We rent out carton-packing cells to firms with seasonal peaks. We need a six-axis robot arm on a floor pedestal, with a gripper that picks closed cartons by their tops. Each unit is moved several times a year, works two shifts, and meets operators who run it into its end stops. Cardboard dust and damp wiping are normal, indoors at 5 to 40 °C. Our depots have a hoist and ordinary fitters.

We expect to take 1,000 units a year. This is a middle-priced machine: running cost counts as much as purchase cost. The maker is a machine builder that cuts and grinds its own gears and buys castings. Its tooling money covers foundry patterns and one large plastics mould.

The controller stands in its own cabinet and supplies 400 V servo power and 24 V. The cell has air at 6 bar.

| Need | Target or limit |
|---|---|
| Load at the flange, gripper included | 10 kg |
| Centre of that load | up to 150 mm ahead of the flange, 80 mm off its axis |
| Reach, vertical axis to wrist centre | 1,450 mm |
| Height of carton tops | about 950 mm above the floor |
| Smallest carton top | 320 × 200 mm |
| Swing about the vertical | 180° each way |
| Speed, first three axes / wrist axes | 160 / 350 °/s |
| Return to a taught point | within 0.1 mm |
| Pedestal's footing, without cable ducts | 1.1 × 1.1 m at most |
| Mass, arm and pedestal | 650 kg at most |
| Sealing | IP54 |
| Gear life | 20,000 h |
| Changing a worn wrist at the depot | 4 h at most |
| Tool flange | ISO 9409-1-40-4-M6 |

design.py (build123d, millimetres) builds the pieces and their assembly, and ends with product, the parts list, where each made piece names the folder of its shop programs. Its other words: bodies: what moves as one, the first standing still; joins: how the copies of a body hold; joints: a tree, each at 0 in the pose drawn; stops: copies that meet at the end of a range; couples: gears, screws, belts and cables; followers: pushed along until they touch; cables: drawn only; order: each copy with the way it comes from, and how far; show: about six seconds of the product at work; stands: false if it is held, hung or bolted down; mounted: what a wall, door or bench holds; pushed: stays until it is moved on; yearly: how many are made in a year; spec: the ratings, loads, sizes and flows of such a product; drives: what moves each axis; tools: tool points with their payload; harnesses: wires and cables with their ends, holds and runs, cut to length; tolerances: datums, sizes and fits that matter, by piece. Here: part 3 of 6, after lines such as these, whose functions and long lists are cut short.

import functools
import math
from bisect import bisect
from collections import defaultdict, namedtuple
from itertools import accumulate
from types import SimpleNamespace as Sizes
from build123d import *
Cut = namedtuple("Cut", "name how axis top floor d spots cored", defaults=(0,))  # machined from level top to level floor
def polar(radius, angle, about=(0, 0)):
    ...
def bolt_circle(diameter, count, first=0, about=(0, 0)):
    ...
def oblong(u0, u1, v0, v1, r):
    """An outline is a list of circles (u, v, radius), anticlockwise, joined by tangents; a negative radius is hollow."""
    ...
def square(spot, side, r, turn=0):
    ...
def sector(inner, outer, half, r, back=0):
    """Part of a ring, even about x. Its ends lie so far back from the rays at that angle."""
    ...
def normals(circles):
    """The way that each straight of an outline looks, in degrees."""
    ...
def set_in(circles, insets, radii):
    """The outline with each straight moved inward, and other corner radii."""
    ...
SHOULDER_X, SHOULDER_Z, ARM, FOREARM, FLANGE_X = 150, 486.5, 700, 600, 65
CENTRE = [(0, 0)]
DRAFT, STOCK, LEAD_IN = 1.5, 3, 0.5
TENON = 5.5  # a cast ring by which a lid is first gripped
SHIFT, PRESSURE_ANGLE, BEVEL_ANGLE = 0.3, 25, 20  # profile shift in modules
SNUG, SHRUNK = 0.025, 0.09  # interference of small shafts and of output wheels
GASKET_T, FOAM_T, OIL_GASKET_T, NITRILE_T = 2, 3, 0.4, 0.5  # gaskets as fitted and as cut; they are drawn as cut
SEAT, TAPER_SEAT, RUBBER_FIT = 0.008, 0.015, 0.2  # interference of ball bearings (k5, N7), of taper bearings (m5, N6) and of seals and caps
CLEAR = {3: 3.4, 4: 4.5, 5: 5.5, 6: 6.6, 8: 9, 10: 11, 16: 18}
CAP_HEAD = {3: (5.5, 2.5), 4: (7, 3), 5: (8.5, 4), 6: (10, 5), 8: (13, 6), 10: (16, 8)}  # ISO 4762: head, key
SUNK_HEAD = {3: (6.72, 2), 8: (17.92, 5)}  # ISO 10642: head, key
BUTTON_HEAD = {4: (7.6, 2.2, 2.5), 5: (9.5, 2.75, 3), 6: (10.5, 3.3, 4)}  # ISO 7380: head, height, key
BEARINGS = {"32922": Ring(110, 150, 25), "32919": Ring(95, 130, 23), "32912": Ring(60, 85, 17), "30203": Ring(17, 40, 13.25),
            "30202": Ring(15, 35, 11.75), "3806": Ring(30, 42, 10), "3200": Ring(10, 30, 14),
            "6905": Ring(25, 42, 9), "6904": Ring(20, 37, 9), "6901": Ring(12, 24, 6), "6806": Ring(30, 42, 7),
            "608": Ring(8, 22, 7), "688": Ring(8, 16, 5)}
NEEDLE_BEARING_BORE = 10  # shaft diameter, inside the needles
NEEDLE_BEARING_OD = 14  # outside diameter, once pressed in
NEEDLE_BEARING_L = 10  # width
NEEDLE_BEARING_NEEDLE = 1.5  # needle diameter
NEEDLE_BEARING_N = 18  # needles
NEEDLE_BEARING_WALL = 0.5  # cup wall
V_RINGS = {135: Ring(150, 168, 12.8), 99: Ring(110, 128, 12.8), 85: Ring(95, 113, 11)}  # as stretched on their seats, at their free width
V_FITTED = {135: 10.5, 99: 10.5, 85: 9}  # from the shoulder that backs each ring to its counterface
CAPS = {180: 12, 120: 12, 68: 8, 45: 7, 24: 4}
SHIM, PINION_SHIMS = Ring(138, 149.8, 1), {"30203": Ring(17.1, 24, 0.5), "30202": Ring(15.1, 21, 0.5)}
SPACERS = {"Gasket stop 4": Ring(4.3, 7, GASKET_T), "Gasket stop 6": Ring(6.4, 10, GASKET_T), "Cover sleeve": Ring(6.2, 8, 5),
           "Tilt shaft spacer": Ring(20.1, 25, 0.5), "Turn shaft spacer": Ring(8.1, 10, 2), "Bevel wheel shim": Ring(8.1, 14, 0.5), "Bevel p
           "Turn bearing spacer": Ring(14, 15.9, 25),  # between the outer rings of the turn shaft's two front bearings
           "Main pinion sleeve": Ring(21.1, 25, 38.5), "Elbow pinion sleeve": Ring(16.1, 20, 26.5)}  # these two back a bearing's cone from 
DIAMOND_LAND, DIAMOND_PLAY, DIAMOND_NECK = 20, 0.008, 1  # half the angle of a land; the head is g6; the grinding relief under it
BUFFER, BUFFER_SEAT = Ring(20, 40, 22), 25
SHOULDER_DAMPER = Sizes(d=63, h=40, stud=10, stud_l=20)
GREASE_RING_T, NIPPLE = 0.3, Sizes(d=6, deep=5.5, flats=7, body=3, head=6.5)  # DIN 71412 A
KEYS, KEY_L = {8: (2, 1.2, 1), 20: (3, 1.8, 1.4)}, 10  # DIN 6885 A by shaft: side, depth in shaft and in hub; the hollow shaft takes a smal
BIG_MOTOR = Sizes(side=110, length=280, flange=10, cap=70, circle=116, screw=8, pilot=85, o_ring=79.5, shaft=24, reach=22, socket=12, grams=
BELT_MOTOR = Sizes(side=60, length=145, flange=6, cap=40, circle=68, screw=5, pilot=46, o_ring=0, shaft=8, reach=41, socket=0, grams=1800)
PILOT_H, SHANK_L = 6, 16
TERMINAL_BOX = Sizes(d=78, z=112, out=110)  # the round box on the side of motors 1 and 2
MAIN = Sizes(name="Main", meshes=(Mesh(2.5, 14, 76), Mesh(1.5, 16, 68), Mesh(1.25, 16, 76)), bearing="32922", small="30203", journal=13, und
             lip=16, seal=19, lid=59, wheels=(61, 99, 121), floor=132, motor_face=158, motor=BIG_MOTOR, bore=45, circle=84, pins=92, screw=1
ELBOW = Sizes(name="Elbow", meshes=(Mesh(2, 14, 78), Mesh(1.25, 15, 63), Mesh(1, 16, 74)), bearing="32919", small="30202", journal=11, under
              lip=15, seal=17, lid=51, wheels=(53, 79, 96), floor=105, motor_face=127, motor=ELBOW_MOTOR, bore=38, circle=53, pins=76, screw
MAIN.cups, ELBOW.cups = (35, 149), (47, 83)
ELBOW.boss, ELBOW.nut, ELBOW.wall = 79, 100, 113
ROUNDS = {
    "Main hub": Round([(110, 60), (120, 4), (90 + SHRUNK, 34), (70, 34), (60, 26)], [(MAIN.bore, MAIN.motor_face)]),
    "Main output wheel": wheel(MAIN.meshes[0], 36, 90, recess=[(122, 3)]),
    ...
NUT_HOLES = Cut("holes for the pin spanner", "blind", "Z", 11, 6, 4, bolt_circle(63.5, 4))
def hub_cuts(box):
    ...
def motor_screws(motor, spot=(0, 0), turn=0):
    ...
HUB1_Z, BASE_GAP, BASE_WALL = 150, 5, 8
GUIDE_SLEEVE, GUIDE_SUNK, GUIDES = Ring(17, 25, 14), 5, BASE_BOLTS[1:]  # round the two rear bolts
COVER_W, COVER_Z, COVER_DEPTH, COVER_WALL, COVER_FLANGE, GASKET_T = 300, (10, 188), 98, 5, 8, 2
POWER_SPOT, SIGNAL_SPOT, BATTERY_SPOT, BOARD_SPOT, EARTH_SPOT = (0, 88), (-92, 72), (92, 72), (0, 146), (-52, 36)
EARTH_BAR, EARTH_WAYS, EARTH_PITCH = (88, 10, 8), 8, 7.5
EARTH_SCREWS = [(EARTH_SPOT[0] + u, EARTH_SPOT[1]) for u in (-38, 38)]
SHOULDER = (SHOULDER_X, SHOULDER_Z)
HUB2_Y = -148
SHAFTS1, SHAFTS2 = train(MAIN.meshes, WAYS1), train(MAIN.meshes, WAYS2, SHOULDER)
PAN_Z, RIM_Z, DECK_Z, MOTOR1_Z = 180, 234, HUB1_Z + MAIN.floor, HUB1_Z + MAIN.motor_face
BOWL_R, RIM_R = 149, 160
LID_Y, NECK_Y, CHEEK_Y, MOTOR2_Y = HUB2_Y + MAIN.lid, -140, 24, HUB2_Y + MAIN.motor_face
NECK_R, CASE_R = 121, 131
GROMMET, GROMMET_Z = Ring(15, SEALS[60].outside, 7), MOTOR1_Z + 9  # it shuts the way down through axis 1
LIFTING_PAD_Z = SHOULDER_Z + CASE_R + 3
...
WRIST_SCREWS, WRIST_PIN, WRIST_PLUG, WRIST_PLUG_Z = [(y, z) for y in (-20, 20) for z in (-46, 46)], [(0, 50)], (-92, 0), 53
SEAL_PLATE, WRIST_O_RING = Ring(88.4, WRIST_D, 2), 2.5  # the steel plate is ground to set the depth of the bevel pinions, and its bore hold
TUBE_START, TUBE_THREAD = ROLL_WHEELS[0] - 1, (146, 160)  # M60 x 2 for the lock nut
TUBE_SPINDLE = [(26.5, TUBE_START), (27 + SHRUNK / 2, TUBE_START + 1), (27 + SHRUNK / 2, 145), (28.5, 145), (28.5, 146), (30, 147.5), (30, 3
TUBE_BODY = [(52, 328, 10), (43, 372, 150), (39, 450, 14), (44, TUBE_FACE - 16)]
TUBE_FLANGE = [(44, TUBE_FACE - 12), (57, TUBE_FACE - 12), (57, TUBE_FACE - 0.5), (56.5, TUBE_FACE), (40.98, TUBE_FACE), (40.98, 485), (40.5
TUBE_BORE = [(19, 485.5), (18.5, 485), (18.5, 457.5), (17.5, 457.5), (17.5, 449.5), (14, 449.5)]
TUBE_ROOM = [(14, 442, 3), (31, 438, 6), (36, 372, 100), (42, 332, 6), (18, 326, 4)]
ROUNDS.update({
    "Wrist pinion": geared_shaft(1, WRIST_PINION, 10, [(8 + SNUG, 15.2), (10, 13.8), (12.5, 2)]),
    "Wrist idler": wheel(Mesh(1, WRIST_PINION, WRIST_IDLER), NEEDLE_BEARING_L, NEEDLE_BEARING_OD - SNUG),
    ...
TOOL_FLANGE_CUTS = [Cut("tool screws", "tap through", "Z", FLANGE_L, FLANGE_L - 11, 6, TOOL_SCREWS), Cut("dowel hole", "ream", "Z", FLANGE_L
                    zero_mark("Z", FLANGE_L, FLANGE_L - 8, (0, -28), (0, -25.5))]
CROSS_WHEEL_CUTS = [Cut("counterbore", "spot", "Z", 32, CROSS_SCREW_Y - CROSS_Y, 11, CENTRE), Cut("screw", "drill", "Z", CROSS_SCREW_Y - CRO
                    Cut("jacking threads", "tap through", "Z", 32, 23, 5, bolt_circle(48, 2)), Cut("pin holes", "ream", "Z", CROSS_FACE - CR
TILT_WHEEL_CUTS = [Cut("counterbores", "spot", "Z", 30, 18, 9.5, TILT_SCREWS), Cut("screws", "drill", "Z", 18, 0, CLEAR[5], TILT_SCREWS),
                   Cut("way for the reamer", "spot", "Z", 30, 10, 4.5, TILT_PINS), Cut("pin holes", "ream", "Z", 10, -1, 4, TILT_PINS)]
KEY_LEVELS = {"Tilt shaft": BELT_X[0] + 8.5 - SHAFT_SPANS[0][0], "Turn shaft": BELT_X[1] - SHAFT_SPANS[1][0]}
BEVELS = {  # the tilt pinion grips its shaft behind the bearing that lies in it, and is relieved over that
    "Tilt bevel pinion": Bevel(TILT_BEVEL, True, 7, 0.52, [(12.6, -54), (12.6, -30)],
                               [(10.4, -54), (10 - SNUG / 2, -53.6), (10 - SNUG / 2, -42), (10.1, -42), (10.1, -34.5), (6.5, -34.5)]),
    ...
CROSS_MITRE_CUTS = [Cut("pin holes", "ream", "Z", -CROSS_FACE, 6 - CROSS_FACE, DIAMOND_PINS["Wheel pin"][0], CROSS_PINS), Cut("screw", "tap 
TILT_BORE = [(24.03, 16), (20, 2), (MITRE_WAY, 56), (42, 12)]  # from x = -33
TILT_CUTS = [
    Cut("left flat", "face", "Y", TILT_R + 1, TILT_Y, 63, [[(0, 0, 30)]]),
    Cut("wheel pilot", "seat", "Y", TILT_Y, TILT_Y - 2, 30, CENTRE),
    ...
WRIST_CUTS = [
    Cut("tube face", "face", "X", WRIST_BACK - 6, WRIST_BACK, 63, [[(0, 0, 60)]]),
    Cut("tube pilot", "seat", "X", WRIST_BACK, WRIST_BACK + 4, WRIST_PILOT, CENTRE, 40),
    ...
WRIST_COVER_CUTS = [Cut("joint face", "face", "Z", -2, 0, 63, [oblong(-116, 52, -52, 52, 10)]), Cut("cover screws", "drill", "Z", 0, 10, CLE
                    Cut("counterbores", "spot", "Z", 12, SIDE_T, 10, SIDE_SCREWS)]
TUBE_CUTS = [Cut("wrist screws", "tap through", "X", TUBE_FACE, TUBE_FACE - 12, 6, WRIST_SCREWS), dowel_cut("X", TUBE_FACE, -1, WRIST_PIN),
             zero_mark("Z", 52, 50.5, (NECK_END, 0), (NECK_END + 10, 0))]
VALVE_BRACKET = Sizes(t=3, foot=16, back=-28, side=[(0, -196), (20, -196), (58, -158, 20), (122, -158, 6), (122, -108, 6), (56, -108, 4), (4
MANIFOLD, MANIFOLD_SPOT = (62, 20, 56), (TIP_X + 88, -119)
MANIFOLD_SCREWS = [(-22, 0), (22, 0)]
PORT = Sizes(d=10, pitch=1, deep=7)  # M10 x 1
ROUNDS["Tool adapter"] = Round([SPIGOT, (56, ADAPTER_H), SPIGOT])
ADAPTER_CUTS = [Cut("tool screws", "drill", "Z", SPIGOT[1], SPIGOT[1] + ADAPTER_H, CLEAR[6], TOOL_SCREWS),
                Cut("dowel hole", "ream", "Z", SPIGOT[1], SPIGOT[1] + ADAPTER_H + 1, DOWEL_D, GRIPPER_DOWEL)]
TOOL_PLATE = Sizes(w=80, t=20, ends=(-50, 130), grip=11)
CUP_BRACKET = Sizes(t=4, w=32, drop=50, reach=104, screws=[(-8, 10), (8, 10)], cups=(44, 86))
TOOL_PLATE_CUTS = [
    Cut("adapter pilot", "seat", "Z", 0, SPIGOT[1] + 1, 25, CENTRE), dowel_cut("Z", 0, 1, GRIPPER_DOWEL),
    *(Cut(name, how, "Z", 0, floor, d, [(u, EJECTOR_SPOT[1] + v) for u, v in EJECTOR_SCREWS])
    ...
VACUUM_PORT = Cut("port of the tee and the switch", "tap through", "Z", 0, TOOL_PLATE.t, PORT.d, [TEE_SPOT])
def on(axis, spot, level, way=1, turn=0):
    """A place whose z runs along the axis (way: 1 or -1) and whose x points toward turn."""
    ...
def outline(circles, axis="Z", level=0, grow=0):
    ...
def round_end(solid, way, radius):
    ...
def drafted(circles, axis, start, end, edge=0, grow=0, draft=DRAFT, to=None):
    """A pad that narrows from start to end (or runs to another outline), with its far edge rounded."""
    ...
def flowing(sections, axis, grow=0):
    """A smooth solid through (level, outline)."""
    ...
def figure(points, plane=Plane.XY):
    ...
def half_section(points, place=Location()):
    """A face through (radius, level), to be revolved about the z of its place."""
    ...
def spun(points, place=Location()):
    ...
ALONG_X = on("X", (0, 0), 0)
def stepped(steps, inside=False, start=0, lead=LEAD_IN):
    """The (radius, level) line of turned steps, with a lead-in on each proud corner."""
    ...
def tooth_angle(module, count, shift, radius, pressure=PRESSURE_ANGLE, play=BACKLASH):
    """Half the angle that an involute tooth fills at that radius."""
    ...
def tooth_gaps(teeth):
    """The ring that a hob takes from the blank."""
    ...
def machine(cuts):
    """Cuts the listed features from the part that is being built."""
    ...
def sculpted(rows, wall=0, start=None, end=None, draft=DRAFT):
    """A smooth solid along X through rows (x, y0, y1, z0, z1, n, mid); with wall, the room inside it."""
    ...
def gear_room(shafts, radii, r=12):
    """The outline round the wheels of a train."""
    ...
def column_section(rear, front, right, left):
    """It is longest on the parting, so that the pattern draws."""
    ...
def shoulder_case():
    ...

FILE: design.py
@functools.cache
def frame_casting():
    with BuildPart() as casting:
        add(flowing([(DECK_Z + high, [(u * share, v * share, r * share) for u, v, r in RIM]) for high, inset in DOME for share in [1 - inset / RIM_R]], "Z"))
        extrude(outline(MOTOR1_PAD, "Z", DECK_Z - 7), amount=50, dir=(0, 0, 1))
        draft = [(0, DECK_Z - 5.5), (190, DECK_Z - 2), (190, DOME_TOP - 4), (0, DOME_TOP - 0.4), (-190, DOME_TOP - 4), (-190, DECK_Z - 2)]
        extrude(figure(draft, Plane.YZ), amount=200, both=True, mode=Mode.INTERSECT)
        revolve(half_section([(0, DECK_Z + 16), (118, DECK_Z + 16), (118, DOME_TOP - 2.6), (45, GROMMET_Z + 0.5), (0, GROMMET_Z + 2)]))
        add(flowing([(level, column_section(*sizes)) for level, *sizes in COLUMN], "Z"))
        add(shoulder_case())
        for pad, ends in (LEDGE, (LID_Y - STOCK, 12)), (oblong(SHOULDER_X - 24, SHOULDER_X + 24, LIFTING_PAD_Z - 20, LIFTING_PAD_Z, 5), (-52, 12)):
            add([drafted(pad, "Y", 0, end, edge=2) for end in ends])
        add(drafted([(*SHOULDER, 100)], "Y", CHEEK_Y + 8, MOTOR2_Y + STOCK, edge=5, draft=20), mode=Mode.SUBTRACT)
        add(drafted([(*SHAFTS2[1], 83)], "Y", -RIM_R, LID_Y - STOCK), mode=Mode.SUBTRACT)  # the deck gives way to the lid
        add(drafted(square(SHAFTS2[3], 132, 18), "Y", CHEEK_Y + 1, MOTOR2_Y + STOCK, edge=4, draft=3), mode=Mode.SUBTRACT)
    return casting.part


@functools.cache
def frame_cores():
    """The gear room of axis 2, which widens behind the lid's flange, and the rooms under the deck."""
    floor = HUB2_Y + MAIN.floor
    with BuildPart() as room:
        add(spun([(0, -64), (96, -64), (CASE_R - 13, -54, 6), (CASE_R - 12, floor - 1, 8), (0, floor - 1)], on("Y", SHOULDER, 0)))
        split(bisect_by=Plane.XY.offset(SHOULDER_Z - 75))
        add([drafted([spot], "Y", 0, LID_Y) for spot in ((SHOULDER_X, LIFTING_PAD_Z - 16, 20), (*SHAFTS2[3], 72))], mode=Mode.SUBTRACT)
        add(drafted(gear_room(SHAFTS2[:3], (101, 57, 53)), "Y", LID_Y - STOCK - 1, floor, edge=3))
        add(drafted([(*SHAFTS2[3], 19)], "Y", LID_Y - STOCK - 1, floor))
    return [room.solid(), drafted([(0, 0, 33)], "Z", DECK_Z - 8, DECK_Z + 24, edge=6),
            *(Rot(0, 0, way) * drafted(sector(56, 124, half, 12), "Z", DECK_Z - 8, DECK_Z + 16, edge=8) for way, half in DECK_ROOMS)]


def make_frame():
    with BuildPart() as frame:
        add(frame_casting())
        add(frame_cores(), mode=Mode.SUBTRACT)
        machine([*FRAME_CUTS, LIFTING_THREAD])
        with Locations(HUB_NIPPLE):
            machine(HUB_NIPPLE_CUTS)
    return frame.part


@functools.cache
def pan_casting():
    with BuildPart() as casting:
        add(drafted(RIM, "Z", DECK_Z + STOCK, RIM_Z, edge=4))
        add(drafted([(0, 0, BOWL_R)], "Z", RIM_Z + 2, PAN_Z - STOCK, draft=6))
        fillet(casting.edges(Select.NEW), 3)
        add(drafted(RIM_LUG, "Z", RIM_Z + 2, RIM_Z - 12, edge=2))
    return casting.part


@functools.cache
def pan_core():
    top, floor = DECK_Z + STOCK + 12, HUB1_Z + MAIN.lid
    with BuildPart() as core:
        add(drafted(gear_room(SHAFTS1[:3], (131.5, 56.5, 53.5)), "Z", top, RIM_Z + 7, edge=3))
        add(drafted([(0, 0, 130.5)], "Z", top, floor, edge=6))
        add([drafted([(*spot, 28)], "Z", top, floor) for spot in SHAFTS1[1:3]])
        add(drafted([(*SHAFTS1[3], 19.5)], "Z", top, RIM_Z + 12, edge=3))
    return core.part


def rim_clip(angle):
    return Rot(0, 0, angle) * on("X", (0, RIM_CLIP_Z), RIM_R - 0.3, turn=-90)


def make_gear_pan():
    with BuildPart() as pan:
        add(pan_casting())
        add(pan_core(), mode=Mode.SUBTRACT)
        machine([PAN_HOLES, *PAN_CUTS])
        with Locations([rim_clip(angle) for angle in RIM_CLIPS]):
            machine([RIM_CLIP_HOLE])
    return pan.part


@functools.cache
def shoulder_lid_casting():
    with BuildPart() as casting:
        add(drafted(CASE2, "Y", LID_Y + STOCK, LID_Y - 23, edge=3))
        add(drafted([(*SHOULDER, NECK_R - 0.7)], "Y", LID_Y - 10, NECK_Y, edge=2.5))
        fillet(casting.edges(Select.NEW), 5)
        add([drafted(land, "Y", LID_Y + STOCK, STOP_LAND_Y, edge=2) for land in STOP_LANDS])
        add(drafted(LEDGE, "Y", LID_Y + STOCK, LID_Y - 22, edge=2, grow=-2.3))
        add(drafted([(*SHOULDER, 66)], "Y", NECK_Y + 1, NECK_Y - TENON))
        add(drafted([(*SHOULDER, 54)], "Y", NECK_Y - 7, LID_Y + STOCK + 1), mode=Mode.SUBTRACT)
    return casting.part


def make_shoulder_lid():
    with BuildPart() as lid:
        add(shoulder_lid_casting())
        machine(SHOULDER_LID_CUTS)
    return lid.part


def make_stop_arm():
    with BuildPart() as arm:
        Box(*STOP_ARM, align=(Align.CENTER, Align.CENTER, Align.MIN))
        machine(STOP_ARM_CUTS)
    return arm.part


def make_bearing_shim():
    return washer(SHIM)  # ground to preload the hub's bearings


# ================================================================ lower arm
def side_boss(spot, radius, root, face):
    """A boss along y; its end is a low roof, so that the pattern draws."""
    length, slope = abs(face - root) + 0.025 * radius, 0.025
    boss = Solid.make_cone(radius + 0.1 * length, radius, length + 1)
    for way in 1, -1:
        boss = boss.split(Plane((0, 0, length), z_dir=(way * slope, 0, 1)), Keep.BOTTOM)
    return boss.moved(on("Y", spot, root, math.copysign(1, face - root), 90))


@functools.cache
def arm_casting():
    with BuildPart() as casting:
        add(sculpted(ARM_ROWS, **ARM_ENDS))
        add([side_boss((0, 0), 72, -165, SHOULDER_FACE_Y + STOCK), side_boss((ARM, 0), 57, -150, ELBOW_FACE_Y + STOCK),
             side_boss((0, 0), 68, -190, ARM_CAP_Y[0] - STOCK), side_boss((ARM, 0), 42, -195, ARM_CAP_Y[1] - STOCK)])
        add([side_boss(DAMPER2, 28, -155, DAMPER2_Y + STOCK), side_boss(CRADLE, 30, -155, CRADLE_Y), side_boss(DAMPER3, BUFFER.outside / 2 + 1, -155, DAMPER3_Y + STOCK)])
        add([side_boss(ARM_CLIP, 17, -208, ARM_CLIP_Y - STOCK), side_boss(ARM_TIE, 10, -208, ARM_TIE_Y - STOCK), side_boss(ARM_ENTRY, 31, -204, ARM_ENTRY_Y - STOCK)])
        add(side_boss(LOOP_HOLDER, 8, -206, LOOP_HOLDER_Y - STOCK))
        add([drafted(oblong(TIP_X - 10, TIP_X + 2, -196, -144, 4), "Z", 0, end, edge=2) for end in (-14, 14)])
    return casting.part


def arm_prints():
    return [side_boss((0, 0), 52, -186, -255), side_boss((ARM, 0), 26, -185, -240), side_boss(ARM_ENTRY, 18, -190, -245)]


@functools.cache
def arm_core():
    with BuildPart() as core:
        add(sculpted(ARM_ROWS, ARM_WALL, **ARM_ENDS))
        add(drafted([(0, 0, SHOULDER_CONE.r)], "Y", SHOULDER_CONE.y, HUB2_Y - MAIN.grip, draft=90 - SHOULDER_CONE.taper), mode=Mode.SUBTRACT)
        add([side_boss((0, 0), 58, -140, HUB2_Y - MAIN.grip - 1), side_boss((ARM, 0), 46, -130, HUB3_Y - ELBOW.grip - 1)], mode=Mode.SUBTRACT)
        add([side_boss((0, 0), 66, -225, -207), side_boss(DAMPER3, 17, -110, -160)], mode=Mode.SUBTRACT)
        add([side_boss((DAMPER2[0] + 8, 0), 40, -90, DAMPER2_Y - 9), side_boss(DAMPER2, 9, -130, -214)], mode=Mode.SUBTRACT)
        add([side_boss(spot, 8, -220, -203) for spot in (ARM_CLIP, ARM_TIE)] + [side_boss(LOOP_HOLDER, 8, -215, -196)], mode=Mode.SUBTRACT)
        add(arm_prints())
    return core.part


def make_lower_arm():
    with BuildPart() as arm:
        add(arm_casting())
        add(arm_core(), mode=Mode.SUBTRACT)
        machine([*ARM_CUTS, TIP_THREADS])
    return arm.part


# ================================================================ upper arm
def elbow_bosses():
    """What stands on the web: the gear case of axis 3 with its screw bosses, the seat of its motor, and the rear bulkhead."""
    floor, bulkhead = HUB3_Y + ELBOW.floor, oblong(REAR_X - 5.5, REAR_X + REAR_T + 5, -48.5, 94, 8)
    return [drafted(CASE3, "Y", SEAM_Y, ELBOW_LID_Y - STOCK, grow=0.8), drafted(CASE3, "Y", SEAM_Y, ELBOW_WALL_Y, grow=0.8, edge=8),
            drafted(CASE3, "Y", WEB_Y + 1, WEB_Y - 7, grow=7, draft=45),
            *(drafted([(*spot, 10.5)], "Y", SEAM_Y - 2, ELBOW_LID_Y - STOCK) for spot in LOBE_SCREWS),
            drafted(square(SHAFTS3[3], 92, 12), "Y", SEAM_Y - 2, MOTOR3_Y + STOCK), drafted(bulkhead, "Y", SEAM_Y - 2, 60, edge=4),
            *(drafted(web, "Y", SEAM_Y - 2, ELBOW_WALL_Y - 2, edge=3) for web in (oblong(60, FRONT_X - 8, -58, 58, 8), oblong(REAR_X, -20, 50, 90, 8))),
            *(drafted([(*spot, 28)], "Y", floor + 1, floor + 18, edge=4) for spot in SHAFTS3[1:3])]

@functools.cache
def elbow_housing_casting():
    with BuildPart() as casting:
        extrude(outline(FRONT, "X", 85), amount=45, dir=(1, 0, 0))
        extrude(figure([(95, SEAM_Y), (96, -90), (121, -90), (122, SEAM_Y), (118, 125), (98.5, 125)]), amount=120, both=True, mode=Mode.INTERSECT)
        add([drafted(rim, "Y", SEAM_Y, WEB_Y, edge=6) for rim in RIMS])
        add(drafted(TRAY, "Y", SEAM_Y, TRAY_Y, edge=11, grow=0.6))
        add(drafted([(96, 72, 14), (0, 0, ELBOW_R - 2), (96, -70, 14)], "Y", SEAM_Y - 2, TRAY_Y, edge=9))  # the drum runs on into the neck
        add([drafted([(*spot, EAR_R)], "Y", SEAM_Y - 2, TRAY_Y + 4, edge=3) for spot in HOOD_SCREWS])
        add(elbow_bosses())
    return casting.part


@functools.cache
def elbow_cores():
    floor = HUB3_Y + ELBOW.floor
    with BuildPart() as tray:
        add(drafted(TRAY, "Y", SEAM_Y, TRAY_Y + TRAY_WALL, grow=-TRAY_WALL - 1, edge=4))
        add([drafted([(*spot, EAR_R)], "Y", TRAY_Y, SEAM_Y + 1) for spot in HOOD_SCREWS], mode=Mode.SUBTRACT)
    with BuildPart() as gear_space:
        add(drafted(CASE3, "Y", ELBOW_LID_Y - STOCK - 1, floor, grow=1 - CASE3_WALL, edge=3))
        add(drafted([(0, 0, 49.5)], "Y", floor + 1, HUB3_Y + ELBOW.boss), mode=Mode.SUBTRACT)
    return [tray.solid(), gear_space.solid()]


def make_elbow_housing():
    with BuildPart() as housing:
        add(elbow_housing_casting())
        add(elbow_cores(), mode=Mode.SUBTRACT)
        machine([HOOD_HOLES, *ELBOW_HOUSING_CUTS])
    return housing.part


@functools.cache
def elbow_lid_casting():
    with BuildPart() as casting:
        add(drafted([(0, 0, ELBOW_DRUM_R)], "Y", ELBOW_LID_Y - 10, ELBOW_NECK_Y, edge=3))
        add(drafted([(0, 0, ELBOW_R - 0.8)], "Y", ELBOW_LID_Y - 10, ELBOW_LID_Y - 18, edge=2))
        add([drafted([(u, v, 6.5), (1.1 * u, 1.1 * v, 9)], "Y", ELBOW_NECK_Y - 1, ELBOW_LID_Y - 17) for u, v in DRUM_SCREWS + ELBOW_JACKS[:1]], mode=Mode.SUBTRACT)
        add(drafted(CASE3, "Y", ELBOW_LID_Y + STOCK, ELBOW_LID_Y - 12, edge=2))
        for spots, r in (LOBE_SCREWS, 9.7), (SHAFTS3[1:3], 27), (ELBOW_PLUGS, 13):
            add([drafted([(*spot, r)], "Y", ELBOW_LID_Y + STOCK, ELBOW_LID_Y - 18, edge=2.5) for spot in spots])
        add(drafted([(0, 0, 58.5)], "Y", ELBOW_NECK_Y + 1, ELBOW_NECK_Y - TENON))
        add(drafted(oblong(70, 128, -22, 22, 8), "Y", ELBOW_LID_Y + STOCK, ELBOW_NECK_Y + 5, edge=3))  # the damper's stop
        add(drafted([(0, 0, 46)], "Y", ELBOW_NECK_Y - 7, ELBOW_LID_Y + STOCK + 1), mode=Mode.SUBTRACT)
    return casting.part


def make_elbow_lid():
    with BuildPart() as lid:
        add(elbow_lid_casting())
        machine(ELBOW_LID_CUTS)
    return lid.part


def screw_pocket(spot, way, grow):
    groove = Solid.extrude(outline([(0, 0, 7 + grow), (24, 0, 18 + grow)], "Z", -10), (0, 0, 130))
    return groove.moved(on("Y", spot, SEAM_Y, 1, way) * Rot(0, -1.2, 0)).split(Plane(on("Y", spot, SEAM_Y + GASKET_T + HOOD_WALL - 2 * grow)))


def tub(size, end, wall):
    rim, sections = SEAM_Y + GASKET_T, []
    for share in (k / 15 for k in range(16)):
        deep = share * (end - rim)
        sunk = 1 - math.exp(-deep / SKIRT_RUN)
        insets = [skirt * sunk + lean * share for skirt, lean in zip(size.skirts, size.leans)]
        (u, v, r), *rest = set_in(size.rim, insets, [r + share * (last - r) for (_, _, r), last in zip(size.rim, size.radii)])
        sections.append((rim + deep, [(u, v - size.brow * sunk, r), *rest]))
    return flowing(sections, "Y", -wall)


@functools.cache
def cover_form(wall):
    """The elbow cover as a solid; with a wall, the room in it."""
    rear, front = HOOD.rim[2][0], HOOD.rim[0][0]
    slope = Vector(HOOD_Y[0] - HOOD_Y[1], front - rear, 0)
    hood = tub(HOOD, HOOD_Y[1] + 4, wall).split(Plane((rear, HOOD_Y[0] - wall, 0), z_dir=slope), Keep.BOTTOM)
    pod = tub(POD, POD_Y + 4, wall).split(Plane(on("Y", (0, 0), POD_Y - wall)), Keep.BOTTOM)
    swell = drafted(SWELL, "Y", SEAM_Y + GASKET_T, SWELL_Y - wall, grow=-wall, to=SWELL_TIP, edge=HOOD_EDGE - wall)
    with BuildPart() as form:
        add(round_end(hood, slope, HOOD_EDGE - wall))
        for body, radius in zip((round_end(pod, Vector(0, 1, 0), HOOD_EDGE - wall), swell), COVER_BLENDS):
            add(body)
            fillet([edge for edge in form.edges(Select.NEW) if edge.center().Y > SEAM_Y + GASKET_T + 1], radius + wall)
        add([screw_pocket(spot, way, wall) for spot, way in zip(HOOD_SCREWS, POCKET_WAYS)], mode=Mode.SUBTRACT)
    return form.part.solids().sort_by(SortBy.VOLUME)[-1]


def cover_openings():
    return [Solid.extrude(outline(FRONT, "X", 92, grow=GASKET_T), (30, 0, 0)),
            *(drafted([(*spot, 4.4)], "Y", SEAM_Y, SEAM_Y + 8) for spot in HOOD_SCREWS)]


def make_elbow_cover():
    with BuildPart() as cover:
        add(cover_form(0))
        add(cover_form(HOOD_WALL), mode=Mode.SUBTRACT)
        add(cover_openings(), mode=Mode.SUBTRACT)
    return cover.part


def make_elbow_gasket():
    with BuildPart() as gasket:
        with BuildSketch():
            add([outline(rim) for rim in RIMS])
            add([outline(rim, grow=-7) for rim in RIMS], mode=Mode.SUBTRACT)
            with Locations(HOOD_SCREWS):
                Circle(EAR_R)
                Circle(SPACERS["Cover sleeve"].outside / 2, mode=Mode.SUBTRACT)
            add(outline(oblong(90, 130, -88, 90, 1)), mode=Mode.SUBTRACT)
        extrude(amount=FOAM_T)
    return gasket.part


def make_user_panel():
    with BuildPart() as panel:
        add(block((*USER.size, USER.t), USER.screws, CLEAR[4], 6))
        with Locations(USER.ports):
            Hole(USER.port / 2)
    return panel.part


def make_user_gasket():
    with BuildPart() as gasket:
        add(block((*USER.size, FOAM_T), USER.screws, SPACERS["Gasket stop 4"].outside, 6))
        with BuildSketch():
            RectangleRounded(*USER.window, 7)
        extrude(amount=FOAM_T, mode=Mode.SUBTRACT)
    return gasket.part


@functools.cache
def neck_casting():
    with BuildPart() as casting:
        add(sculpted(NECK_ROWS, draft=0))
        split(bisect_by=Plane.YZ.offset(FRONT_X - STOCK))
        add([drafted([(u, v, 8.5), (1.4 * u, 1.4 * v, 16)], "X", 260, FRONT_X + 42, draft=1, grow=1) for u, v in NECK_SCREWS], mode=Mode.SUBTRACT)
    return casting.part


@functools.cache
def neck_core():
    with BuildPart() as core:
        revolve(half_section([(0, ROLL_FLOOR - 5), (38.5, ROLL_FLOOR - 5), (38.5, 184, 3), (54, 190, 6), (48, 240, 60), (46, 274, 4), (38.5, 279, 3),
                              (38.5, NECK_END + STOCK), (37, NECK_END + 30), (0, NECK_END + 30)], ALONG_X), Axis.X)
        add([drafted([(*spot, r)], "X", FRONT_X - STOCK - 1, ROLL_FLOOR, edge=3) for spot, r in zip(SHAFTS4, ROLL_ROOM)])
    return core.part


def make_arm_neck():
    with BuildPart() as neck:  # a casting of its own, so that the seats of axis 4 can be reached
        add(neck_casting())
        add(neck_core(), mode=Mode.SUBTRACT)
        machine(NECK_CUTS)
    return neck.part


def make_forearm_tube():
    with BuildPart() as tube:
        revolve(half_section([*TUBE_SPINDLE, *TUBE_BODY, *TUBE_FLANGE, *TUBE_BORE, *TUBE_ROOM, (18, TUBE_START)], ALONG_X), Axis.X)
        machine(TUBE_CUTS)
    return tube.part


def make_motor_plate():
    """Motors 5 and 6 shift in its slots to tighten their belts."""
    upper, lower = (motor_screws(BELT_MOTOR, spot) for spot in BELT_MOTORS)
    with BuildPart() as plate:
        with BuildSketch():
            add(outline([(*spot, 8 if spot in POSTS else 9.5) for spot in (POSTS[0], *upper[:3], *POSTS[1:], lower[3], lower[0])]))
            with Locations(POSTS):
                Circle(CLEAR[6] / 2, mode=Mode.SUBTRACT)
            for spot, screws, way in zip(BELT_MOTORS, (upper, lower), BELT_WAYS):
                with Locations(spot):
                    SlotCenterToCenter(2 * BELT_SLOT, BELT_MOTOR.pilot + 0.6, rotation=way, mode=Mode.SUBTRACT)
                with Locations(screws):
                    SlotCenterToCenter(2 * BELT_SLOT, CLEAR[BELT_MOTOR.screw], rotation=way, mode=Mode.SUBTRACT)
        extrude(amount=MOTOR_PLATE_T)
    return plate.part


def make_nut_plate():
    """It lies behind the motor plate and shifts with its motor."""
    with BuildPart() as plate:
        add(block((BELT_MOTOR.side, BELT_MOTOR.side, MOTOR_PLATE_T), motor_screws(BELT_MOTOR), BELT_MOTOR.screw, 6))
        Hole(BELT_MOTOR.pilot / 2 + 0.3)
    return plate.part


# ================================================================ wrist
@functools.cache
def wrist_casting():
    with BuildPart() as casting:
        revolve(half_section([(0, WRIST_BACK - 8), (WRIST_D / 2, WRIST_BACK - 1.5), (WRIST_D / 2, -100, 60), (53, -62), (47, -30), (0, -28)], ALONG_X), Axis.X)
        add([flowing([(side * y, circles) for y, circles in FORK_BODY], "Y") for side in (1, -1)])
    return casting.part


@functools.cache
def wrist_cores():
    """The bevel gears' room, and the fork, which clears the nose at both ends of axis 5."""
    room = [(BEVEL_X, 0, 33.5), (-140, 26, 7.5), (-140, -26, 7.5)]
    return [drafted(shape, "Y", 0, half, edge=3) + drafted(shape, "Y", 0, -half, edge=3) for shape, half in ((room, 22), (FORK, FORK_Y))]


def damper_seat(side):
    """On a flank of the fork, where the nose arrives just past the range of axis 5."""
    way = normals(FORK)[1] + 180
    (x, z), (u, v) = polar(14, way + 90, polar(-FORK[2][2], way, FORK[2])), polar(1, way)
    return Plane((x, 0, side * z), (0, 1, 0), (u, 0, side * v)).location


def make_wrist_housing():
    with BuildPart() as housing:
        add(wrist_casting())
        add(wrist_cores(), mode=Mode.SUBTRACT)
        machine(WRIST_CUTS)
        with Locations(damper_seat(1), damper_seat(-1)):
            machine([DAMPER_HOLE])
    return housing.part


def cheek_face():
    with BuildSketch() as face:
        add(outline(CHEEK, grow=-1.5))
        with Locations(SIDE_SCREWS):
            Circle(CLEAR[4] / 2, mode=Mode.SUBTRACT)
    return face.sketch


@functools.cache
def wrist_cover_casting():
    with BuildPart() as casting:
        add(flowing([(high, [(u, v, r - inset) for u, v, r in CHEEK]) for high, inset in [(-2, 1.2), *SIDE_DOME]], "Z"))
    return casting.part


def make_wrist_cover():
    with BuildPart() as cover:
        add(wrist_cover_casting())
        machine(WRIST_COVER_CUTS)
    return cover.part


def make_wrist_gasket():
    with BuildPart() as gasket:
        extrude(cheek_face() - outline(GEAR_POCKET), amount=NITRILE_T)
    return gasket.part


def make_bearing_retainer():
    with BuildPart() as retainer:
        with BuildSketch():
            add(outline(GEAR_POCKET, grow=-0.5))
            for spots, d in (CENTRE, 38), ([(IDLER_X, 0)], 10.5), ([(BEVEL_X, 0)], 25), (RETAINER_SCREWS, CLEAR[3]):
                with Locations(spots):
                    Circle(d / 2, mode=Mode.SUBTRACT)
        extrude(amount=RETAINER_T)
        with Locations([(*spot, RETAINER_T) for spot in RETAINER_SCREWS]):
            CounterSinkHole(CLEAR[3] / 2, SUNK_HEAD[3][0] / 2, counter_sink_angle=90)
    return retainer.part


def make_wrist_seal_plate():
    with BuildPart() as plate:
        with BuildSketch():
            Circle(SEAL_PLATE.outside / 2)
            Circle(SEAL_PLATE.bore / 2, mode=Mode.SUBTRACT)
            with Locations(WRIST_SCREWS + WRIST_PIN):
                Circle(CLEAR[6] / 2, mode=Mode.SUBTRACT)
        extrude(amount=SEAL_PLATE.width)
    return plate.part


TILT_BACK, TILT_FRONT = -33, 53
TILT_BALL = [(math.sqrt(TILT_R ** 2 - TILT_BACK ** 2), TILT_BACK), (TILT_R, 0), (NOSE_R - 0.5, math.sqrt(TILT_R ** 2 - (NOSE_R - 0.5) ** 2))]
TILT_NOSE = [(NOSE_R - 0.5, TILT_FRONT - LEAD_IN), (NOSE_R - 0.5 - LEAD_IN, TILT_FRONT)]


def make_tilt_housing():
    with BuildPart() as housing:
        with BuildSketch(Plane.YX):
            with BuildLine():
                ThreePointArc(*TILT_BALL)
                Polyline(TILT_BALL[-1], *TILT_NOSE, *stepped(TILT_BORE, True, TILT_BACK)[::-1], TILT_BALL[0])
            make_face()
        revolve(axis=Axis.X)
        machine(TILT_CUTS)
    return housing.part


# ================================================================ valve bracket and gripper
def angle_section(t, along, up):
    """A sheet bent once, with a radius of its thickness: the outer corner is the origin."""
    return [(along, 0), (along, t), (t, t, t), (t, up), (0, up), (0, 0, 2 * t)]


def make_valve_bracket():
    """The upright lies on z = 0, and the foot stands on x = 0."""
    t, back = VALVE_BRACKET.t, VALVE_BRACKET.back
    with BuildPart() as bracket:
        extrude(figure(angle_section(t, 130, VALVE_BRACKET.foot - back), Plane.XZ), amount=220, both=True)
        extrude(figure(VALVE_BRACKET.side), amount=60, both=True, mode=Mode.INTERSECT)
        machine([Cut("foot screws", "drill", "X", t, 0, CLEAR[6], [(y, z - back) for y, z in TIP_SCREWS]),
                 Cut("manifold screws", "drill", "Z", t, 0, CLEAR[5], [(MANIFOLD_SPOT[0] - TIP_X + u, MANIFOLD_SPOT[1] + v) for u, v in MANIFOLD_SCREWS])])
    return bracket.part


def make_tool_adapter():
    return turned("Tool adapter", ADAPTER_CUTS)


def make_tool_plate():
    right, left = TOOL_PLATE.ends
    with BuildPart() as plate:
        with Locations((0, right, 0)):
            Box(TOOL_PLATE.w, left - right, TOOL_PLATE.t, align=(Align.CENTER, Align.MIN, Align.MIN))
        machine([*TOOL_PLATE_CUTS, VACUUM_PORT])
    return plate.part


def make_cup_bracket():
    """The arm with the cups lies on z = 0, and the leg stands on x = 0."""
    size = CUP_BRACKET
    with BuildPart() as bracket:
        extrude(figure(angle_section(size.t, size.reach, size.drop), Plane.XZ), amount=size.w / 2, both=True)
        fillet(bracket.edges().filter_by(Axis.Z).group_by(Axis.X)[-1], 10)
        machine([Cut("leg screws", "drill", "X", size.t, 0, CLEAR[5], [(y, size.drop - z) for y, z in size.screws]),
                 Cut("cups", "drill", "Z", size.t, 0, PORT.d + 0.5, [(u, 0) for u in size.cups])])
    return bracket.part


# ================================================================ shafts and gears
def keyway(name):
    d = ROUNDS[name].outside[0][0]
    side, deep, _ = KEYS[d]
    return Cut("keyway", "notch", "X", d / 2, d / 2 - deep, side, [(0, KEY_LEVELS[name] + way * (KEY_L - side) / 2) for way in (-1, 1)])


def turned(name, cuts=()):
    size = ROUNDS[name]
    outside = stepped(size.outside)
    inside = stepped(size.inside or [(0, outside[-1][1])], inside=True)
    with BuildPart() as piece:
        revolve(half_section(outside + inside[::-1]))
        if size.teeth:
            extrude(tooth_gaps(size.teeth), amount=size.teeth.end - size.teeth.start, dir=(0, 0, 1), mode=Mode.SUBTRACT)
        machine(cuts)
    return piece.part


def make_main_hub():
    return turned("Main hub", hub_cuts(MAIN))


def make_main_output_wheel():
    return turned("Main output wheel")


def make_main_output_pinion():
    return turned("Main output pinion")


def make_main_middle_wheel():
    return turned("Main middle wheel")


def make_main_middle_pinion():
    return turned("Main middle pinion")


def make_main_first_wheel():
    return turned("Main first wheel")


def make_main_motor_pinion():
    return turned("Main motor pinion")


def make_elbow_hub():
    return turned("Elbow hub", hub_cuts(ELBOW))


def make_elbow_output_wheel():
    return turned("Elbow output wheel")


def make_elbow_output_pinion():
    return turned("Elbow output pinion")


def make_elbow_middle_wheel():
    return turned("Elbow middle wheel")


def make_elbow_middle_pinion():
    return turned("Elbow middle pinion")


def make_elbow_first_wheel():
    return turned("Elbow first wheel")


def make_elbow_motor_pinion():
    return turned("Elbow motor pinion")


def make_seal_ring():
    return turned("Seal ring", SEAL_RING_CUTS)


def make_elbow_nut():
    return turned("Elbow nut", [NUT_HOLES])


def make_seal_carrier():
    return turned("Seal carrier")


def make_roll_wheel():
    return turned("Roll wheel", ROLL_WHEEL_CUTS)


def make_roll_pinion():
    return turned("Roll pinion")


def make_roll_first_wheel():
    return turned("Roll first wheel")


def make_roll_motor_pinion():
    return turned("Roll motor pinion")


def make_tilt_shaft():
    return turned("Tilt shaft", [keyway("Tilt shaft")])


def make_turn_shaft():
    return turned("Turn shaft", [keyway("Turn shaft")])


def make_wrist_pinion():
    return turned("Wrist pinion")


def make_wrist_idler():
    return turned("Wrist idler")


def make_tilt_wheel():
    return turned("Tilt wheel", TILT_WHEEL_CUTS)


def make_cross_wheel():
    return turned("Cross wheel", CROSS_WHEEL_CUTS)


def make_tilt_sleeve():
    return turned("Tilt sleeve")


def make_cross_sleeve():
    return turned("Cross sleeve")


def make_tool_flange():
    return turned("Tool flange", TOOL_FLANGE_CUTS)


@functools.cache
def bevel_form(name):
    """A straight bevel gear below its apex: the two profiles of its blank, and a tooth gap at the heel, with involute flanks and a full round root."""
    gear = BEVELS[name]
    m, (count, mate) = gear.mesh.module, gear.mesh[1:] if gear.pinion else gear.mesh[:0:-1]
    cone, length, shift = math.atan2(count, mate), m * math.hypot(count, mate) / 2, SHIFT * ((count < mate) - (count > mate))
    virtual, toe = count / math.cos(cone), 1 - gear.face / length
    pitch = m * virtual / 2
    base, top = pitch * math.cos(math.radians(BEVEL_ANGLE)), pitch + m * (BEVEL_ADDENDUM + shift)

    def half_gap(radius):
        return 180 / virtual - tooth_angle(m, virtual, shift, radius, BEVEL_ANGLE, BEVEL_PLAY * m)

    def at(radius, side=0):
        x, y = polar(radius, side * half_gap(radius), (-pitch, 0))
        return Vector(length * math.sin(cone) + x * math.cos(cone), y, x * math.sin(cone) - length * math.cos(cone))

    opening = math.radians(half_gap(base))
    roll = next(t for t in (k / 2000 for k in range(2000)) if base * (math.tan(t + opening) - t) >= gear.root / toe)
    start, root = base * math.hypot(1, roll), base / math.cos(roll + opening) - gear.root / toe
    left, right = ([at(start + (top + 0.2 * m - start) * (k / 5) ** 1.5, side) for k in range(6)] for side in (1, -1))
    gap = [Edge.make_spline(left[::-1]), Edge.make_three_point_arc(left[0], at(root), right[0]), Edge.make_spline(right), Edge.make_three_point_arc(right[-1], at(top + 0.5 * m), left[-1])]
    crown, floor = at(top), at(root - 0.2 * m) * toe
    rim = min(crown.X, MITRE_WAY / 2 - 0.2) if count == mate else crown.X
    outer = [*gear.hub, *[(rim, crown.Z + rim - crown.X)] * (rim < crown.X), (rim, crown.Z * rim / crown.X), (crown.X * toe, crown.Z * toe)]
    inner = [*gear.bore, (gear.bore[-1][0], floor.Z), (floor.X, floor.Z), outer[-1]]
    return Sizes(count=count, cone=math.degrees(cone), outer=outer, inner=inner, gap=gap, ends=(toe - 0.03, max(gear.hub[-1][0] / at(root).X, 1) + 0.03))


def bevel_gear(name, cuts=()):
    form = bevel_form(name)
    with BuildPart() as gear:
        revolve(half_section(form.outer + form.inner[-2::-1]))
        with PolarLocations(0, form.count, 180 / form.count):
            add(Solid.make_loft([Wire(form.gap).scale(share, about=(0, 0, 0)) for share in form.ends], ruled=True), mode=Mode.SUBTRACT)
        machine(cuts)
    return gear.part


def make_tilt_bevel_pinion():
    return bevel_gear("Tilt bevel pinion")


def make_tilt_bevel_wheel():
    return bevel_gear("Tilt bevel wheel")


def make_turn_bevel_pinion():
    return bevel_gear("Turn bevel pinion")


def make_turn_bevel_wheel():
    return bevel_gear("Turn bevel wheel")


def make_cross_mitre():
    return bevel_gear("Cross mitre", CROSS_MITRE_CUTS)


def make_flange_mitre():
    return bevel_gear("Flange mitre")


# ================================================================ bought parts
def revolved(points):
    with BuildPart() as piece:
        revolve(half_section(points))
    return piece.part


def washer(size):
    return revolved([(size.bore / 2, 0), (size.outside / 2, 0), (size.outside / 2, size.width), (size.bore / 2, size.width)])


def screw(d, length, button=False):
    head, high, key = BUTTON_HEAD[d] if button else (CAP_HEAD[d][0], d, CAP_HEAD[d][1])
    crown = [(head / 2, 0.15 * high), (0.42 * head, 0.8 * high, 0.4 * head), (0.62 * key, high)] if button else [(head / 2, 0.9 * high), (head / 2 - 0.09 * high, high)]
    with BuildPart() as piece:
        revolve(half_section([(0, -length), (d / 2 - 0.5, -length), (d / 2, 0.5 - length), (d / 2, 0), (head / 2, 0), *crown, (0, high)]))
        with BuildSketch(Plane.XY.offset(high)):
            RegularPolygon(key / 2, 6, major_radius=False)
        extrude(amount=-0.55 * high, mode=Mode.SUBTRACT)
    return piece.part


def hexagon(flats, high, stud=None, hole=None):
    """A nut, bolt or post; stud and hole are (diameter, length)."""
    with BuildPart() as piece:
        with BuildSketch():
            RegularPolygon(flats / 2, 6, major_radius=False)
        extrude(amount=high)
        if stud:
            Cylinder(stud[0] / 2, stud[1], align=(Align.CENTER, Align.CENTER, Align.MAX))
        if hole:
            with Locations((0, 0, high)):
                Hole(hole[0] / 2, hole[1])
    return piece.part


def pin(d, length):
    return revolved([(0, 0), *stepped([(d, length)]), (0, length)])


def diamond_pin(d, length, head):
    """Its head is relieved to two lands, on +y and -y: it locates across x, and takes up the error of a distance along x."""
    land = polar(d / 2, 90 - DIAMOND_LAND)
    with BuildPart() as part:
        revolve(half_section([(0, 0), *stepped([(d - DIAMOND_PLAY, head - DIAMOND_NECK), (0.64 * d, DIAMOND_NECK), (d, length - head)]), (0, length)]))
        with BuildSketch():
            Polygon((0.35 * d, 0), (land[0], -land[1]), (d, -d), (d, d), land, align=None)
            mirror(about=Plane.YZ)
        extrude(amount=head, mode=Mode.SUBTRACT)
    return part.part


def tapered(code):
    return len(code) == 5


def bearing_ring(code, outer):
    """A taper bearing has its outer ring's back on z = 0. Balls and rollers are drawn as one with the inner ring."""
    bore, outside, t = BEARINGS[code]
    fit = TAPER_SEAT if tapered(code) else SEAT
    bore, outside = bore - fit, outside + fit
    r0, r1, deep = bore / 2, outside / 2, (outside - bore) / 2
    if not tapered(code):
        race = r0 + 0.35 * deep
        return revolved([(race + 0.02, 0), *stepped([(outside, t)], lead=0.3), (race + 0.02, t)] if outer else [(race, 0), (race, t), *stepped([(bore, t)], True, lead=0.3)[::-1]])
    small, large = r0 + 0.6 * deep, r0 + 0.85 * deep
    if outer:
        return revolved([(small + 0.02, 0), (r1 - 0.8, 0), (r1, 0.8), (r1, 0.8 * t), (large + 0.02, 0.8 * t)])
    return revolved([(r0, 0.08 * t), (small + 0.025 * deep, 0.08 * t), (large, 0.8 * t), (r0 + 0.5 * deep, 0.88 * t), (r0 + 0.5 * deep, t), (r0 + 0.3, t), (r0, t - 0.3)])


def grease_ring(code):
    """It is clamped behind the cone of a taper bearing, and its lip runs on the cup's front."""
    bore, outside, t = BEARINGS[code]
    r0, lip, sheet = bore / 2 + 0.05, outside / 2 - 0.7, GREASE_RING_T
    return revolved([(r0, t), (lip - sheet, t, 0.7), (lip - sheet, 0.8 * t), (lip, 0.8 * t), (lip, t + sheet, 0.7 + sheet), (r0, t + sheet)])

def grease_nipple():
    bead = NIPPLE.head / 2
    with BuildPart() as nipple:
        add(hexagon(NIPPLE.flats, NIPPLE.body, (NIPPLE.d, NIPPLE.deep)))
        revolve(half_section([(0, 0), (3, 0), (2.45, 1.4), (2.45, 2.8), (bead, 3.8), (bead, 4.9), (1.6, 7.5), (1, 7.5), (1, 7), (0, 7.4)], Pos(0, 0, NIPPLE.body)))
        with Locations((0, 0, NIPPLE.body)):
            Cylinder(1.25, NIPPLE.deep + NIPPLE.body, align=(Align.CENTER, Align.CENTER, Align.MAX), mode=Mode.SUBTRACT)
    return nipple.part


def oil_plug():
    with BuildPart() as plug:
        revolve(half_section([(0, -9), *stepped([(10, 9), (14, 3)], start=-9), (0, 3)]))
        with BuildSketch(Plane.XY.offset(3)):
            RegularPolygon(2.5, 6, major_radius=False)
        extrude(amount=-5, mode=Mode.SUBTRACT)
    return plug.part


def make_needle_bearing_cup():
    with BuildPart() as cup:
        Cylinder(NEEDLE_BEARING_OD / 2, NEEDLE_BEARING_L)
        fillet(cup.edges().filter_by(GeomType.CIRCLE), 0.8 * NEEDLE_BEARING_WALL)  # drawn and rolled over
        Cylinder(NEEDLE_BEARING_OD / 2 - NEEDLE_BEARING_WALL, NEEDLE_BEARING_L - 2 * NEEDLE_BEARING_WALL, mode=Mode.SUBTRACT)
        Cylinder(NEEDLE_BEARING_BORE / 2 + 0.2 * NEEDLE_BEARING_NEEDLE, NEEDLE_BEARING_L, mode=Mode.SUBTRACT)  # the lips keep the cage in
    return Pos(0, 0, NEEDLE_BEARING_L / 2) * cup.part


def make_needle_bearing_needles():
    middle, room = (NEEDLE_BEARING_BORE + NEEDLE_BEARING_NEEDLE) / 2, NEEDLE_BEARING_L - 2 * NEEDLE_BEARING_WALL
    with BuildPart() as needles:
        Cylinder(middle + 0.25 * NEEDLE_BEARING_NEEDLE, room - 0.2)  # the cage
        Cylinder(middle - 0.2 * NEEDLE_BEARING_NEEDLE, room, mode=Mode.SUBTRACT)
        with PolarLocations(middle, NEEDLE_BEARING_N):
            Cylinder(NEEDLE_BEARING_NEEDLE / 2 - 0.01, room - 0.4 * NEEDLE_BEARING_NEEDLE - 0.6)
    return Pos(0, 0, NEEDLE_BEARING_L / 2) * needles.part


def shaft_seal(size):
    r0, r1, t = size.bore / 2 - RUBBER_FIT, size.outside / 2, size.width
    return revolved([(r0 + 1.5, 0), *stepped([(size.outside + RUBBER_FIT, t)]), (r1 - 2, t), (r1 - 2, 2), (r0 + 3, 2), (r0 + 3, t - 1), (r0 + 1, t - 1), (r0, t - 2), (r0, t - 2.5)])


def lip_seal(size):
    r0, r1, t = size.bore / 2 - RUBBER_FIT, size.outside / 2, size.width
    return revolved([(r0 + 1, 0), *stepped([(size.outside + RUBBER_FIT, t)], lead=0.3), (r1 - 0.8, t), (r1 - 1.3, t / 2), (r0 + 0.6, t - 0.3), (r0, t - 1.2)])


def v_ring(d):
    """As fitted: its seat stretches it, and its lip is pressed back from the free width, all but the last 0.5."""
    size = V_RINGS[d]
    r0, r1, body, t = 0.98 * size.bore / 2, size.outside / 2, size.width / 2, V_FITTED[d] + 0.5
    return revolved([(r0, 0), (r0 + 7, 0), (r0 + 7, 0.9 * body), (r0 + 3.5, body), (r1, t - 1.5), (r1, t), (r1 - 1.5, t), (r0, 1.25 * body)])


def sealing_cap(d):
    return revolved([(0, 0), *stepped([(d + RUBBER_FIT, CAPS[d])]), (d / 2 - 2, CAPS[d]), (d / 2 - 2, 2), (0, 2)])


def o_ring(middle, cord):
    with BuildPart() as ring:
        Torus(middle / 2, cord / 2)
    return ring.part


def motor_o_ring(motor):
    """A cord of 3 in the pilot's groove, which is 2.5 deep."""
    return o_ring(motor.pilot - 2.5, 3)


def buffer():
    bore = BUFFER.bore / 2 - RUBBER_FIT
    return revolved([(bore, 0), (BUFFER.outside / 2, 0), (BUFFER.outside / 2, BUFFER.width, 2), (bore, BUFFER.width)])


def shoulder_damper():
    r, stud = SHOULDER_DAMPER.d / 2, SHOULDER_DAMPER.stud / 2
    return revolved([(0, -SHOULDER_DAMPER.stud_l), (stud, -SHOULDER_DAMPER.stud_l), (stud, 0), (r, 0), (r, SHOULDER_DAMPER.h, 2), (0, SHOULDER_DAMPER.h)])


def wrist_damper():
    stem = DAMPER_HOLE.d / 2 + RUBBER_FIT
    return revolved([(0, -5), (stem - 0.7, -5), (stem, -4), (stem, 0), (5, 0), (5, 3, 1.5), (0, 3)])


def grommet(size):
    bore, rim = size.bore / 2, size.outside / 2 + RUBBER_FIT
    return revolved([(bore, -size.width, 1), (rim - 1, -size.width), (rim, 1 - size.width), (rim, 0), (rim + 3, 0), (rim + 3, 2, 1), (bore, 3, 1)])


def cable_bush():
    """Its flange covers the heads of the elbow screws."""
    r = ELBOW.bore / 2 + SNUG
    return revolved([(r - 2, -21, 0.8), (r - 0.5, -21), (r, -20), (r, 0), (32, 0), (32, 3, 1), (r - 2, 3, 5)])


def guide_sleeve():
    return revolved([(GUIDE_SLEEVE.bore / 2, 0), *stepped([GUIDE_SLEEVE[1:]]), (GUIDE_SLEEVE.bore / 2, GUIDE_SLEEVE.width)])


def earth_bar():
    with BuildPart() as bar:  # its clamping screws are left out
        add(block(EARTH_BAR, [(u - EARTH_SPOT[0], 0) for u, _ in EARTH_SCREWS], CLEAR[5], 1))
        with Locations((0, 0, EARTH_BAR[2])), GridLocations(EARTH_PITCH, 0, EARTH_WAYS, 1):
            Hole(2.2, 7)
    return bar.part


def foam_tape():
    with BuildPart() as tape:
        extrude(outline(FRONT, "X", FRONT_X - 15, grow=FOAM_T) - outline(FRONT, "X", FRONT_X - 15), amount=15, dir=(1, 0, 0))
        split(bisect_by=Plane(on("Y", (0, 0), SEAM_Y)))
    return tape.part


def lock_nut():
    with BuildPart() as nut:
        revolve(half_section([(30, 0), (35.5, 0), (40, 2.5), (40, 11), (30, 11)]))
        with PolarLocations(40, 4):
            Box(6, 7, 30, mode=Mode.SUBTRACT)
    return nut.part


def sunk_screw(d, length):
    head, key = SUNK_HEAD[d]
    with BuildPart() as piece:
        revolve(half_section([(0, -length), (d / 2 - 0.3, -length), (d / 2, 0.3 - length), (d / 2, (d - head) / 2), (head / 2, 0), (0, 0)]))
        with BuildSketch():
            RegularPolygon(key / 2, 6, major_radius=False)
        extrude(amount=-0.65 * key, mode=Mode.SUBTRACT)
    return piece.part


def clip_eye(d):
    return Vector(d / 2 + 7.5, 0, d / 2 + 2.3)


def p_clip(d):
    with BuildPart() as clip:
        with BuildSketch():
            with Locations((clip_eye(d).X / 2 - 3, 0)):
                Rectangle(clip_eye(d).X + 6, 12)
            Circle(2.65, mode=Mode.SUBTRACT)
        extrude(amount=1.6)
        with Locations(Location(clip_eye(d), (90, 0, 0))):
            Cylinder(d / 2 + 2.2, 12)
            Cylinder(d / 2, 12, mode=Mode.SUBTRACT)
    return clip.part


def motor_levels(motor):
    """Where the winding ends, the brake begins and the resolver begins."""
    return 0.56 * motor.length, 0.62 * motor.length, motor.length - motor.cap + 6


def motor_case(motor):
    half, corner, (winding, brake, _) = motor.side / 2, motor.circle / math.sqrt(8), motor_levels(motor)
    flute, groove = corner - CAP_HEAD[motor.screw][0] / 2 - 1, motor.pilot / 2 - 2.5
    with BuildPart() as case:
        with BuildSketch():
            RectangleRounded(motor.side, motor.side, 0.1 * motor.side)
            with Locations(motor_screws(motor)):
                Circle(CLEAR[motor.screw] / 2, mode=Mode.SUBTRACT)
        extrude(amount=motor.flange)
        with BuildSketch(Plane.XY.offset(motor.flange)) as fluted:
            Rectangle(motor.side, 2 * flute)
            Rectangle(2 * flute, motor.side)
            fillet(fluted.vertices(), 0.055 * motor.side)
        extrude(amount=motor.length - motor.flange)
        chamfer(case.edges().group_by(Axis.Z)[-1], 0.025 * motor.side)
        with BuildSketch(Plane.XY.offset(motor.flange + 10)):
            with PolarLocations(half, 4):
                with Locations((0, 0.72 * flute), (0, -0.72 * flute)):
                    RectangleRounded(0.05 * motor.side, 0.72 * flute, 1)
        extrude(amount=motor.length - motor.cap - motor.flange - 10, mode=Mode.SUBTRACT)
        seat = [(motor.pilot / 2, -4.8), (groove, -4.8), (groove, -1), (motor.pilot / 2, -1)] * bool(motor.o_ring)
        revolve(half_section([(0, -PILOT_H), (motor.pilot / 2 - 0.5, -PILOT_H), (motor.pilot / 2, 0.5 - PILOT_H), *seat, (motor.pilot / 2, 0), (0, 0)]))
        if motor is BIG_MOTOR:
            add(drafted([(0, TERMINAL_BOX.z, TERMINAL_BOX.d / 2)], "X", half - 5, TERMINAL_BOX.out, edge=6))
            seam = Pos(0, 0, motor.length - motor.cap - motor.flange + 3) * fluted.sketch  # the end cap, and its screws
            extrude(offset(seam, 1, mode=Mode.PRIVATE) - offset(seam, -0.8, mode=Mode.PRIVATE), amount=1, mode=Mode.SUBTRACT)
            with Locations([(*spot, motor.length) for spot in bolt_circle(motor.side - 20, 4)]):
                add(screw(4, 3, button=True))
        else:
            with Locations((half + 6, 0, motor.length - motor.cap / 2)):
                Box(16, 32, motor.cap - 8)  # the two sockets, which face the flange
        room, shaft = 0.33 * motor.side, motor.shaft / 2 + 0.02
        revolve(half_section([(0, -PILOT_H), (shaft, -PILOT_H), (shaft, 18), (0.23 * motor.side, 18), (0.23 * motor.side, winding), (shaft, winding), (shaft, brake),
                              (room, brake), (room, motor.length - 5), (0, motor.length - 5)]), mode=Mode.SUBTRACT)
    return case.part


def motor_rotor(motor):
    (winding, brake, resolver), r, drum, disc = motor_levels(motor), motor.shaft / 2, 0.23 * motor.side - 0.6, 0.27 * motor.side
    end = [(0, SHANK_L + 1 - motor.reach), (motor.socket / 2, SHANK_L + 1 - motor.reach), (motor.socket / 2, 0.4 - motor.reach), (motor.socket / 2 + 0.4, -motor.reach)]
    with BuildPart() as rotor:
        revolve(half_section([*(end if motor.socket else [(0, -motor.reach)]), (r, -motor.reach), (r, 18.05), (drum, 18.05), (drum, winding - 0.05), (r, winding - 0.05),
                              (r, brake + 0.3), (disc, brake + 0.3), (disc, brake + 3.7), (r, brake + 3.7), (r, resolver + 18), (0, resolver + 18)]))
        if not motor.socket:
            add(key_seat(motor.shaft, KEY_L + 3 - motor.reach) * parallel_key(motor.shaft, 2 * KEY_L))
    return rotor.part


def motor_brake(motor):
    _, brake, resolver = motor_levels(motor)
    r0, r1, r2 = motor.shaft / 2 + 1, 0.28 * motor.side, 0.33 * motor.side
    return revolved([(r0, brake + 4), (r1, brake + 4), (r1, brake), (r2, brake), (r2, resolver), (r0, resolver)])


def motor_resolver(motor):
    low, r0, r1 = motor_levels(motor)[2], motor.shaft / 2 + 0.5, 0.25 * motor.side
    return revolved([(r0, low), (r1, low), (r1, low + 16), (r0, low + 16)])


def key_seat(shaft, level):
    return on("X", (0, level), shaft / 2 - KEYS[shaft][1], turn=90)


def parallel_key(shaft, length=KEY_L):
    with BuildPart() as key:
        with BuildSketch():
            SlotOverall(length, KEYS[shaft][0])
        extrude(amount=KEYS[shaft][0])
    return key.part


def clamp_screw(bore):
    return on("Y", (-CLAMP_HUBS[bore][1], CLAMP.z), CLAMP.seat)
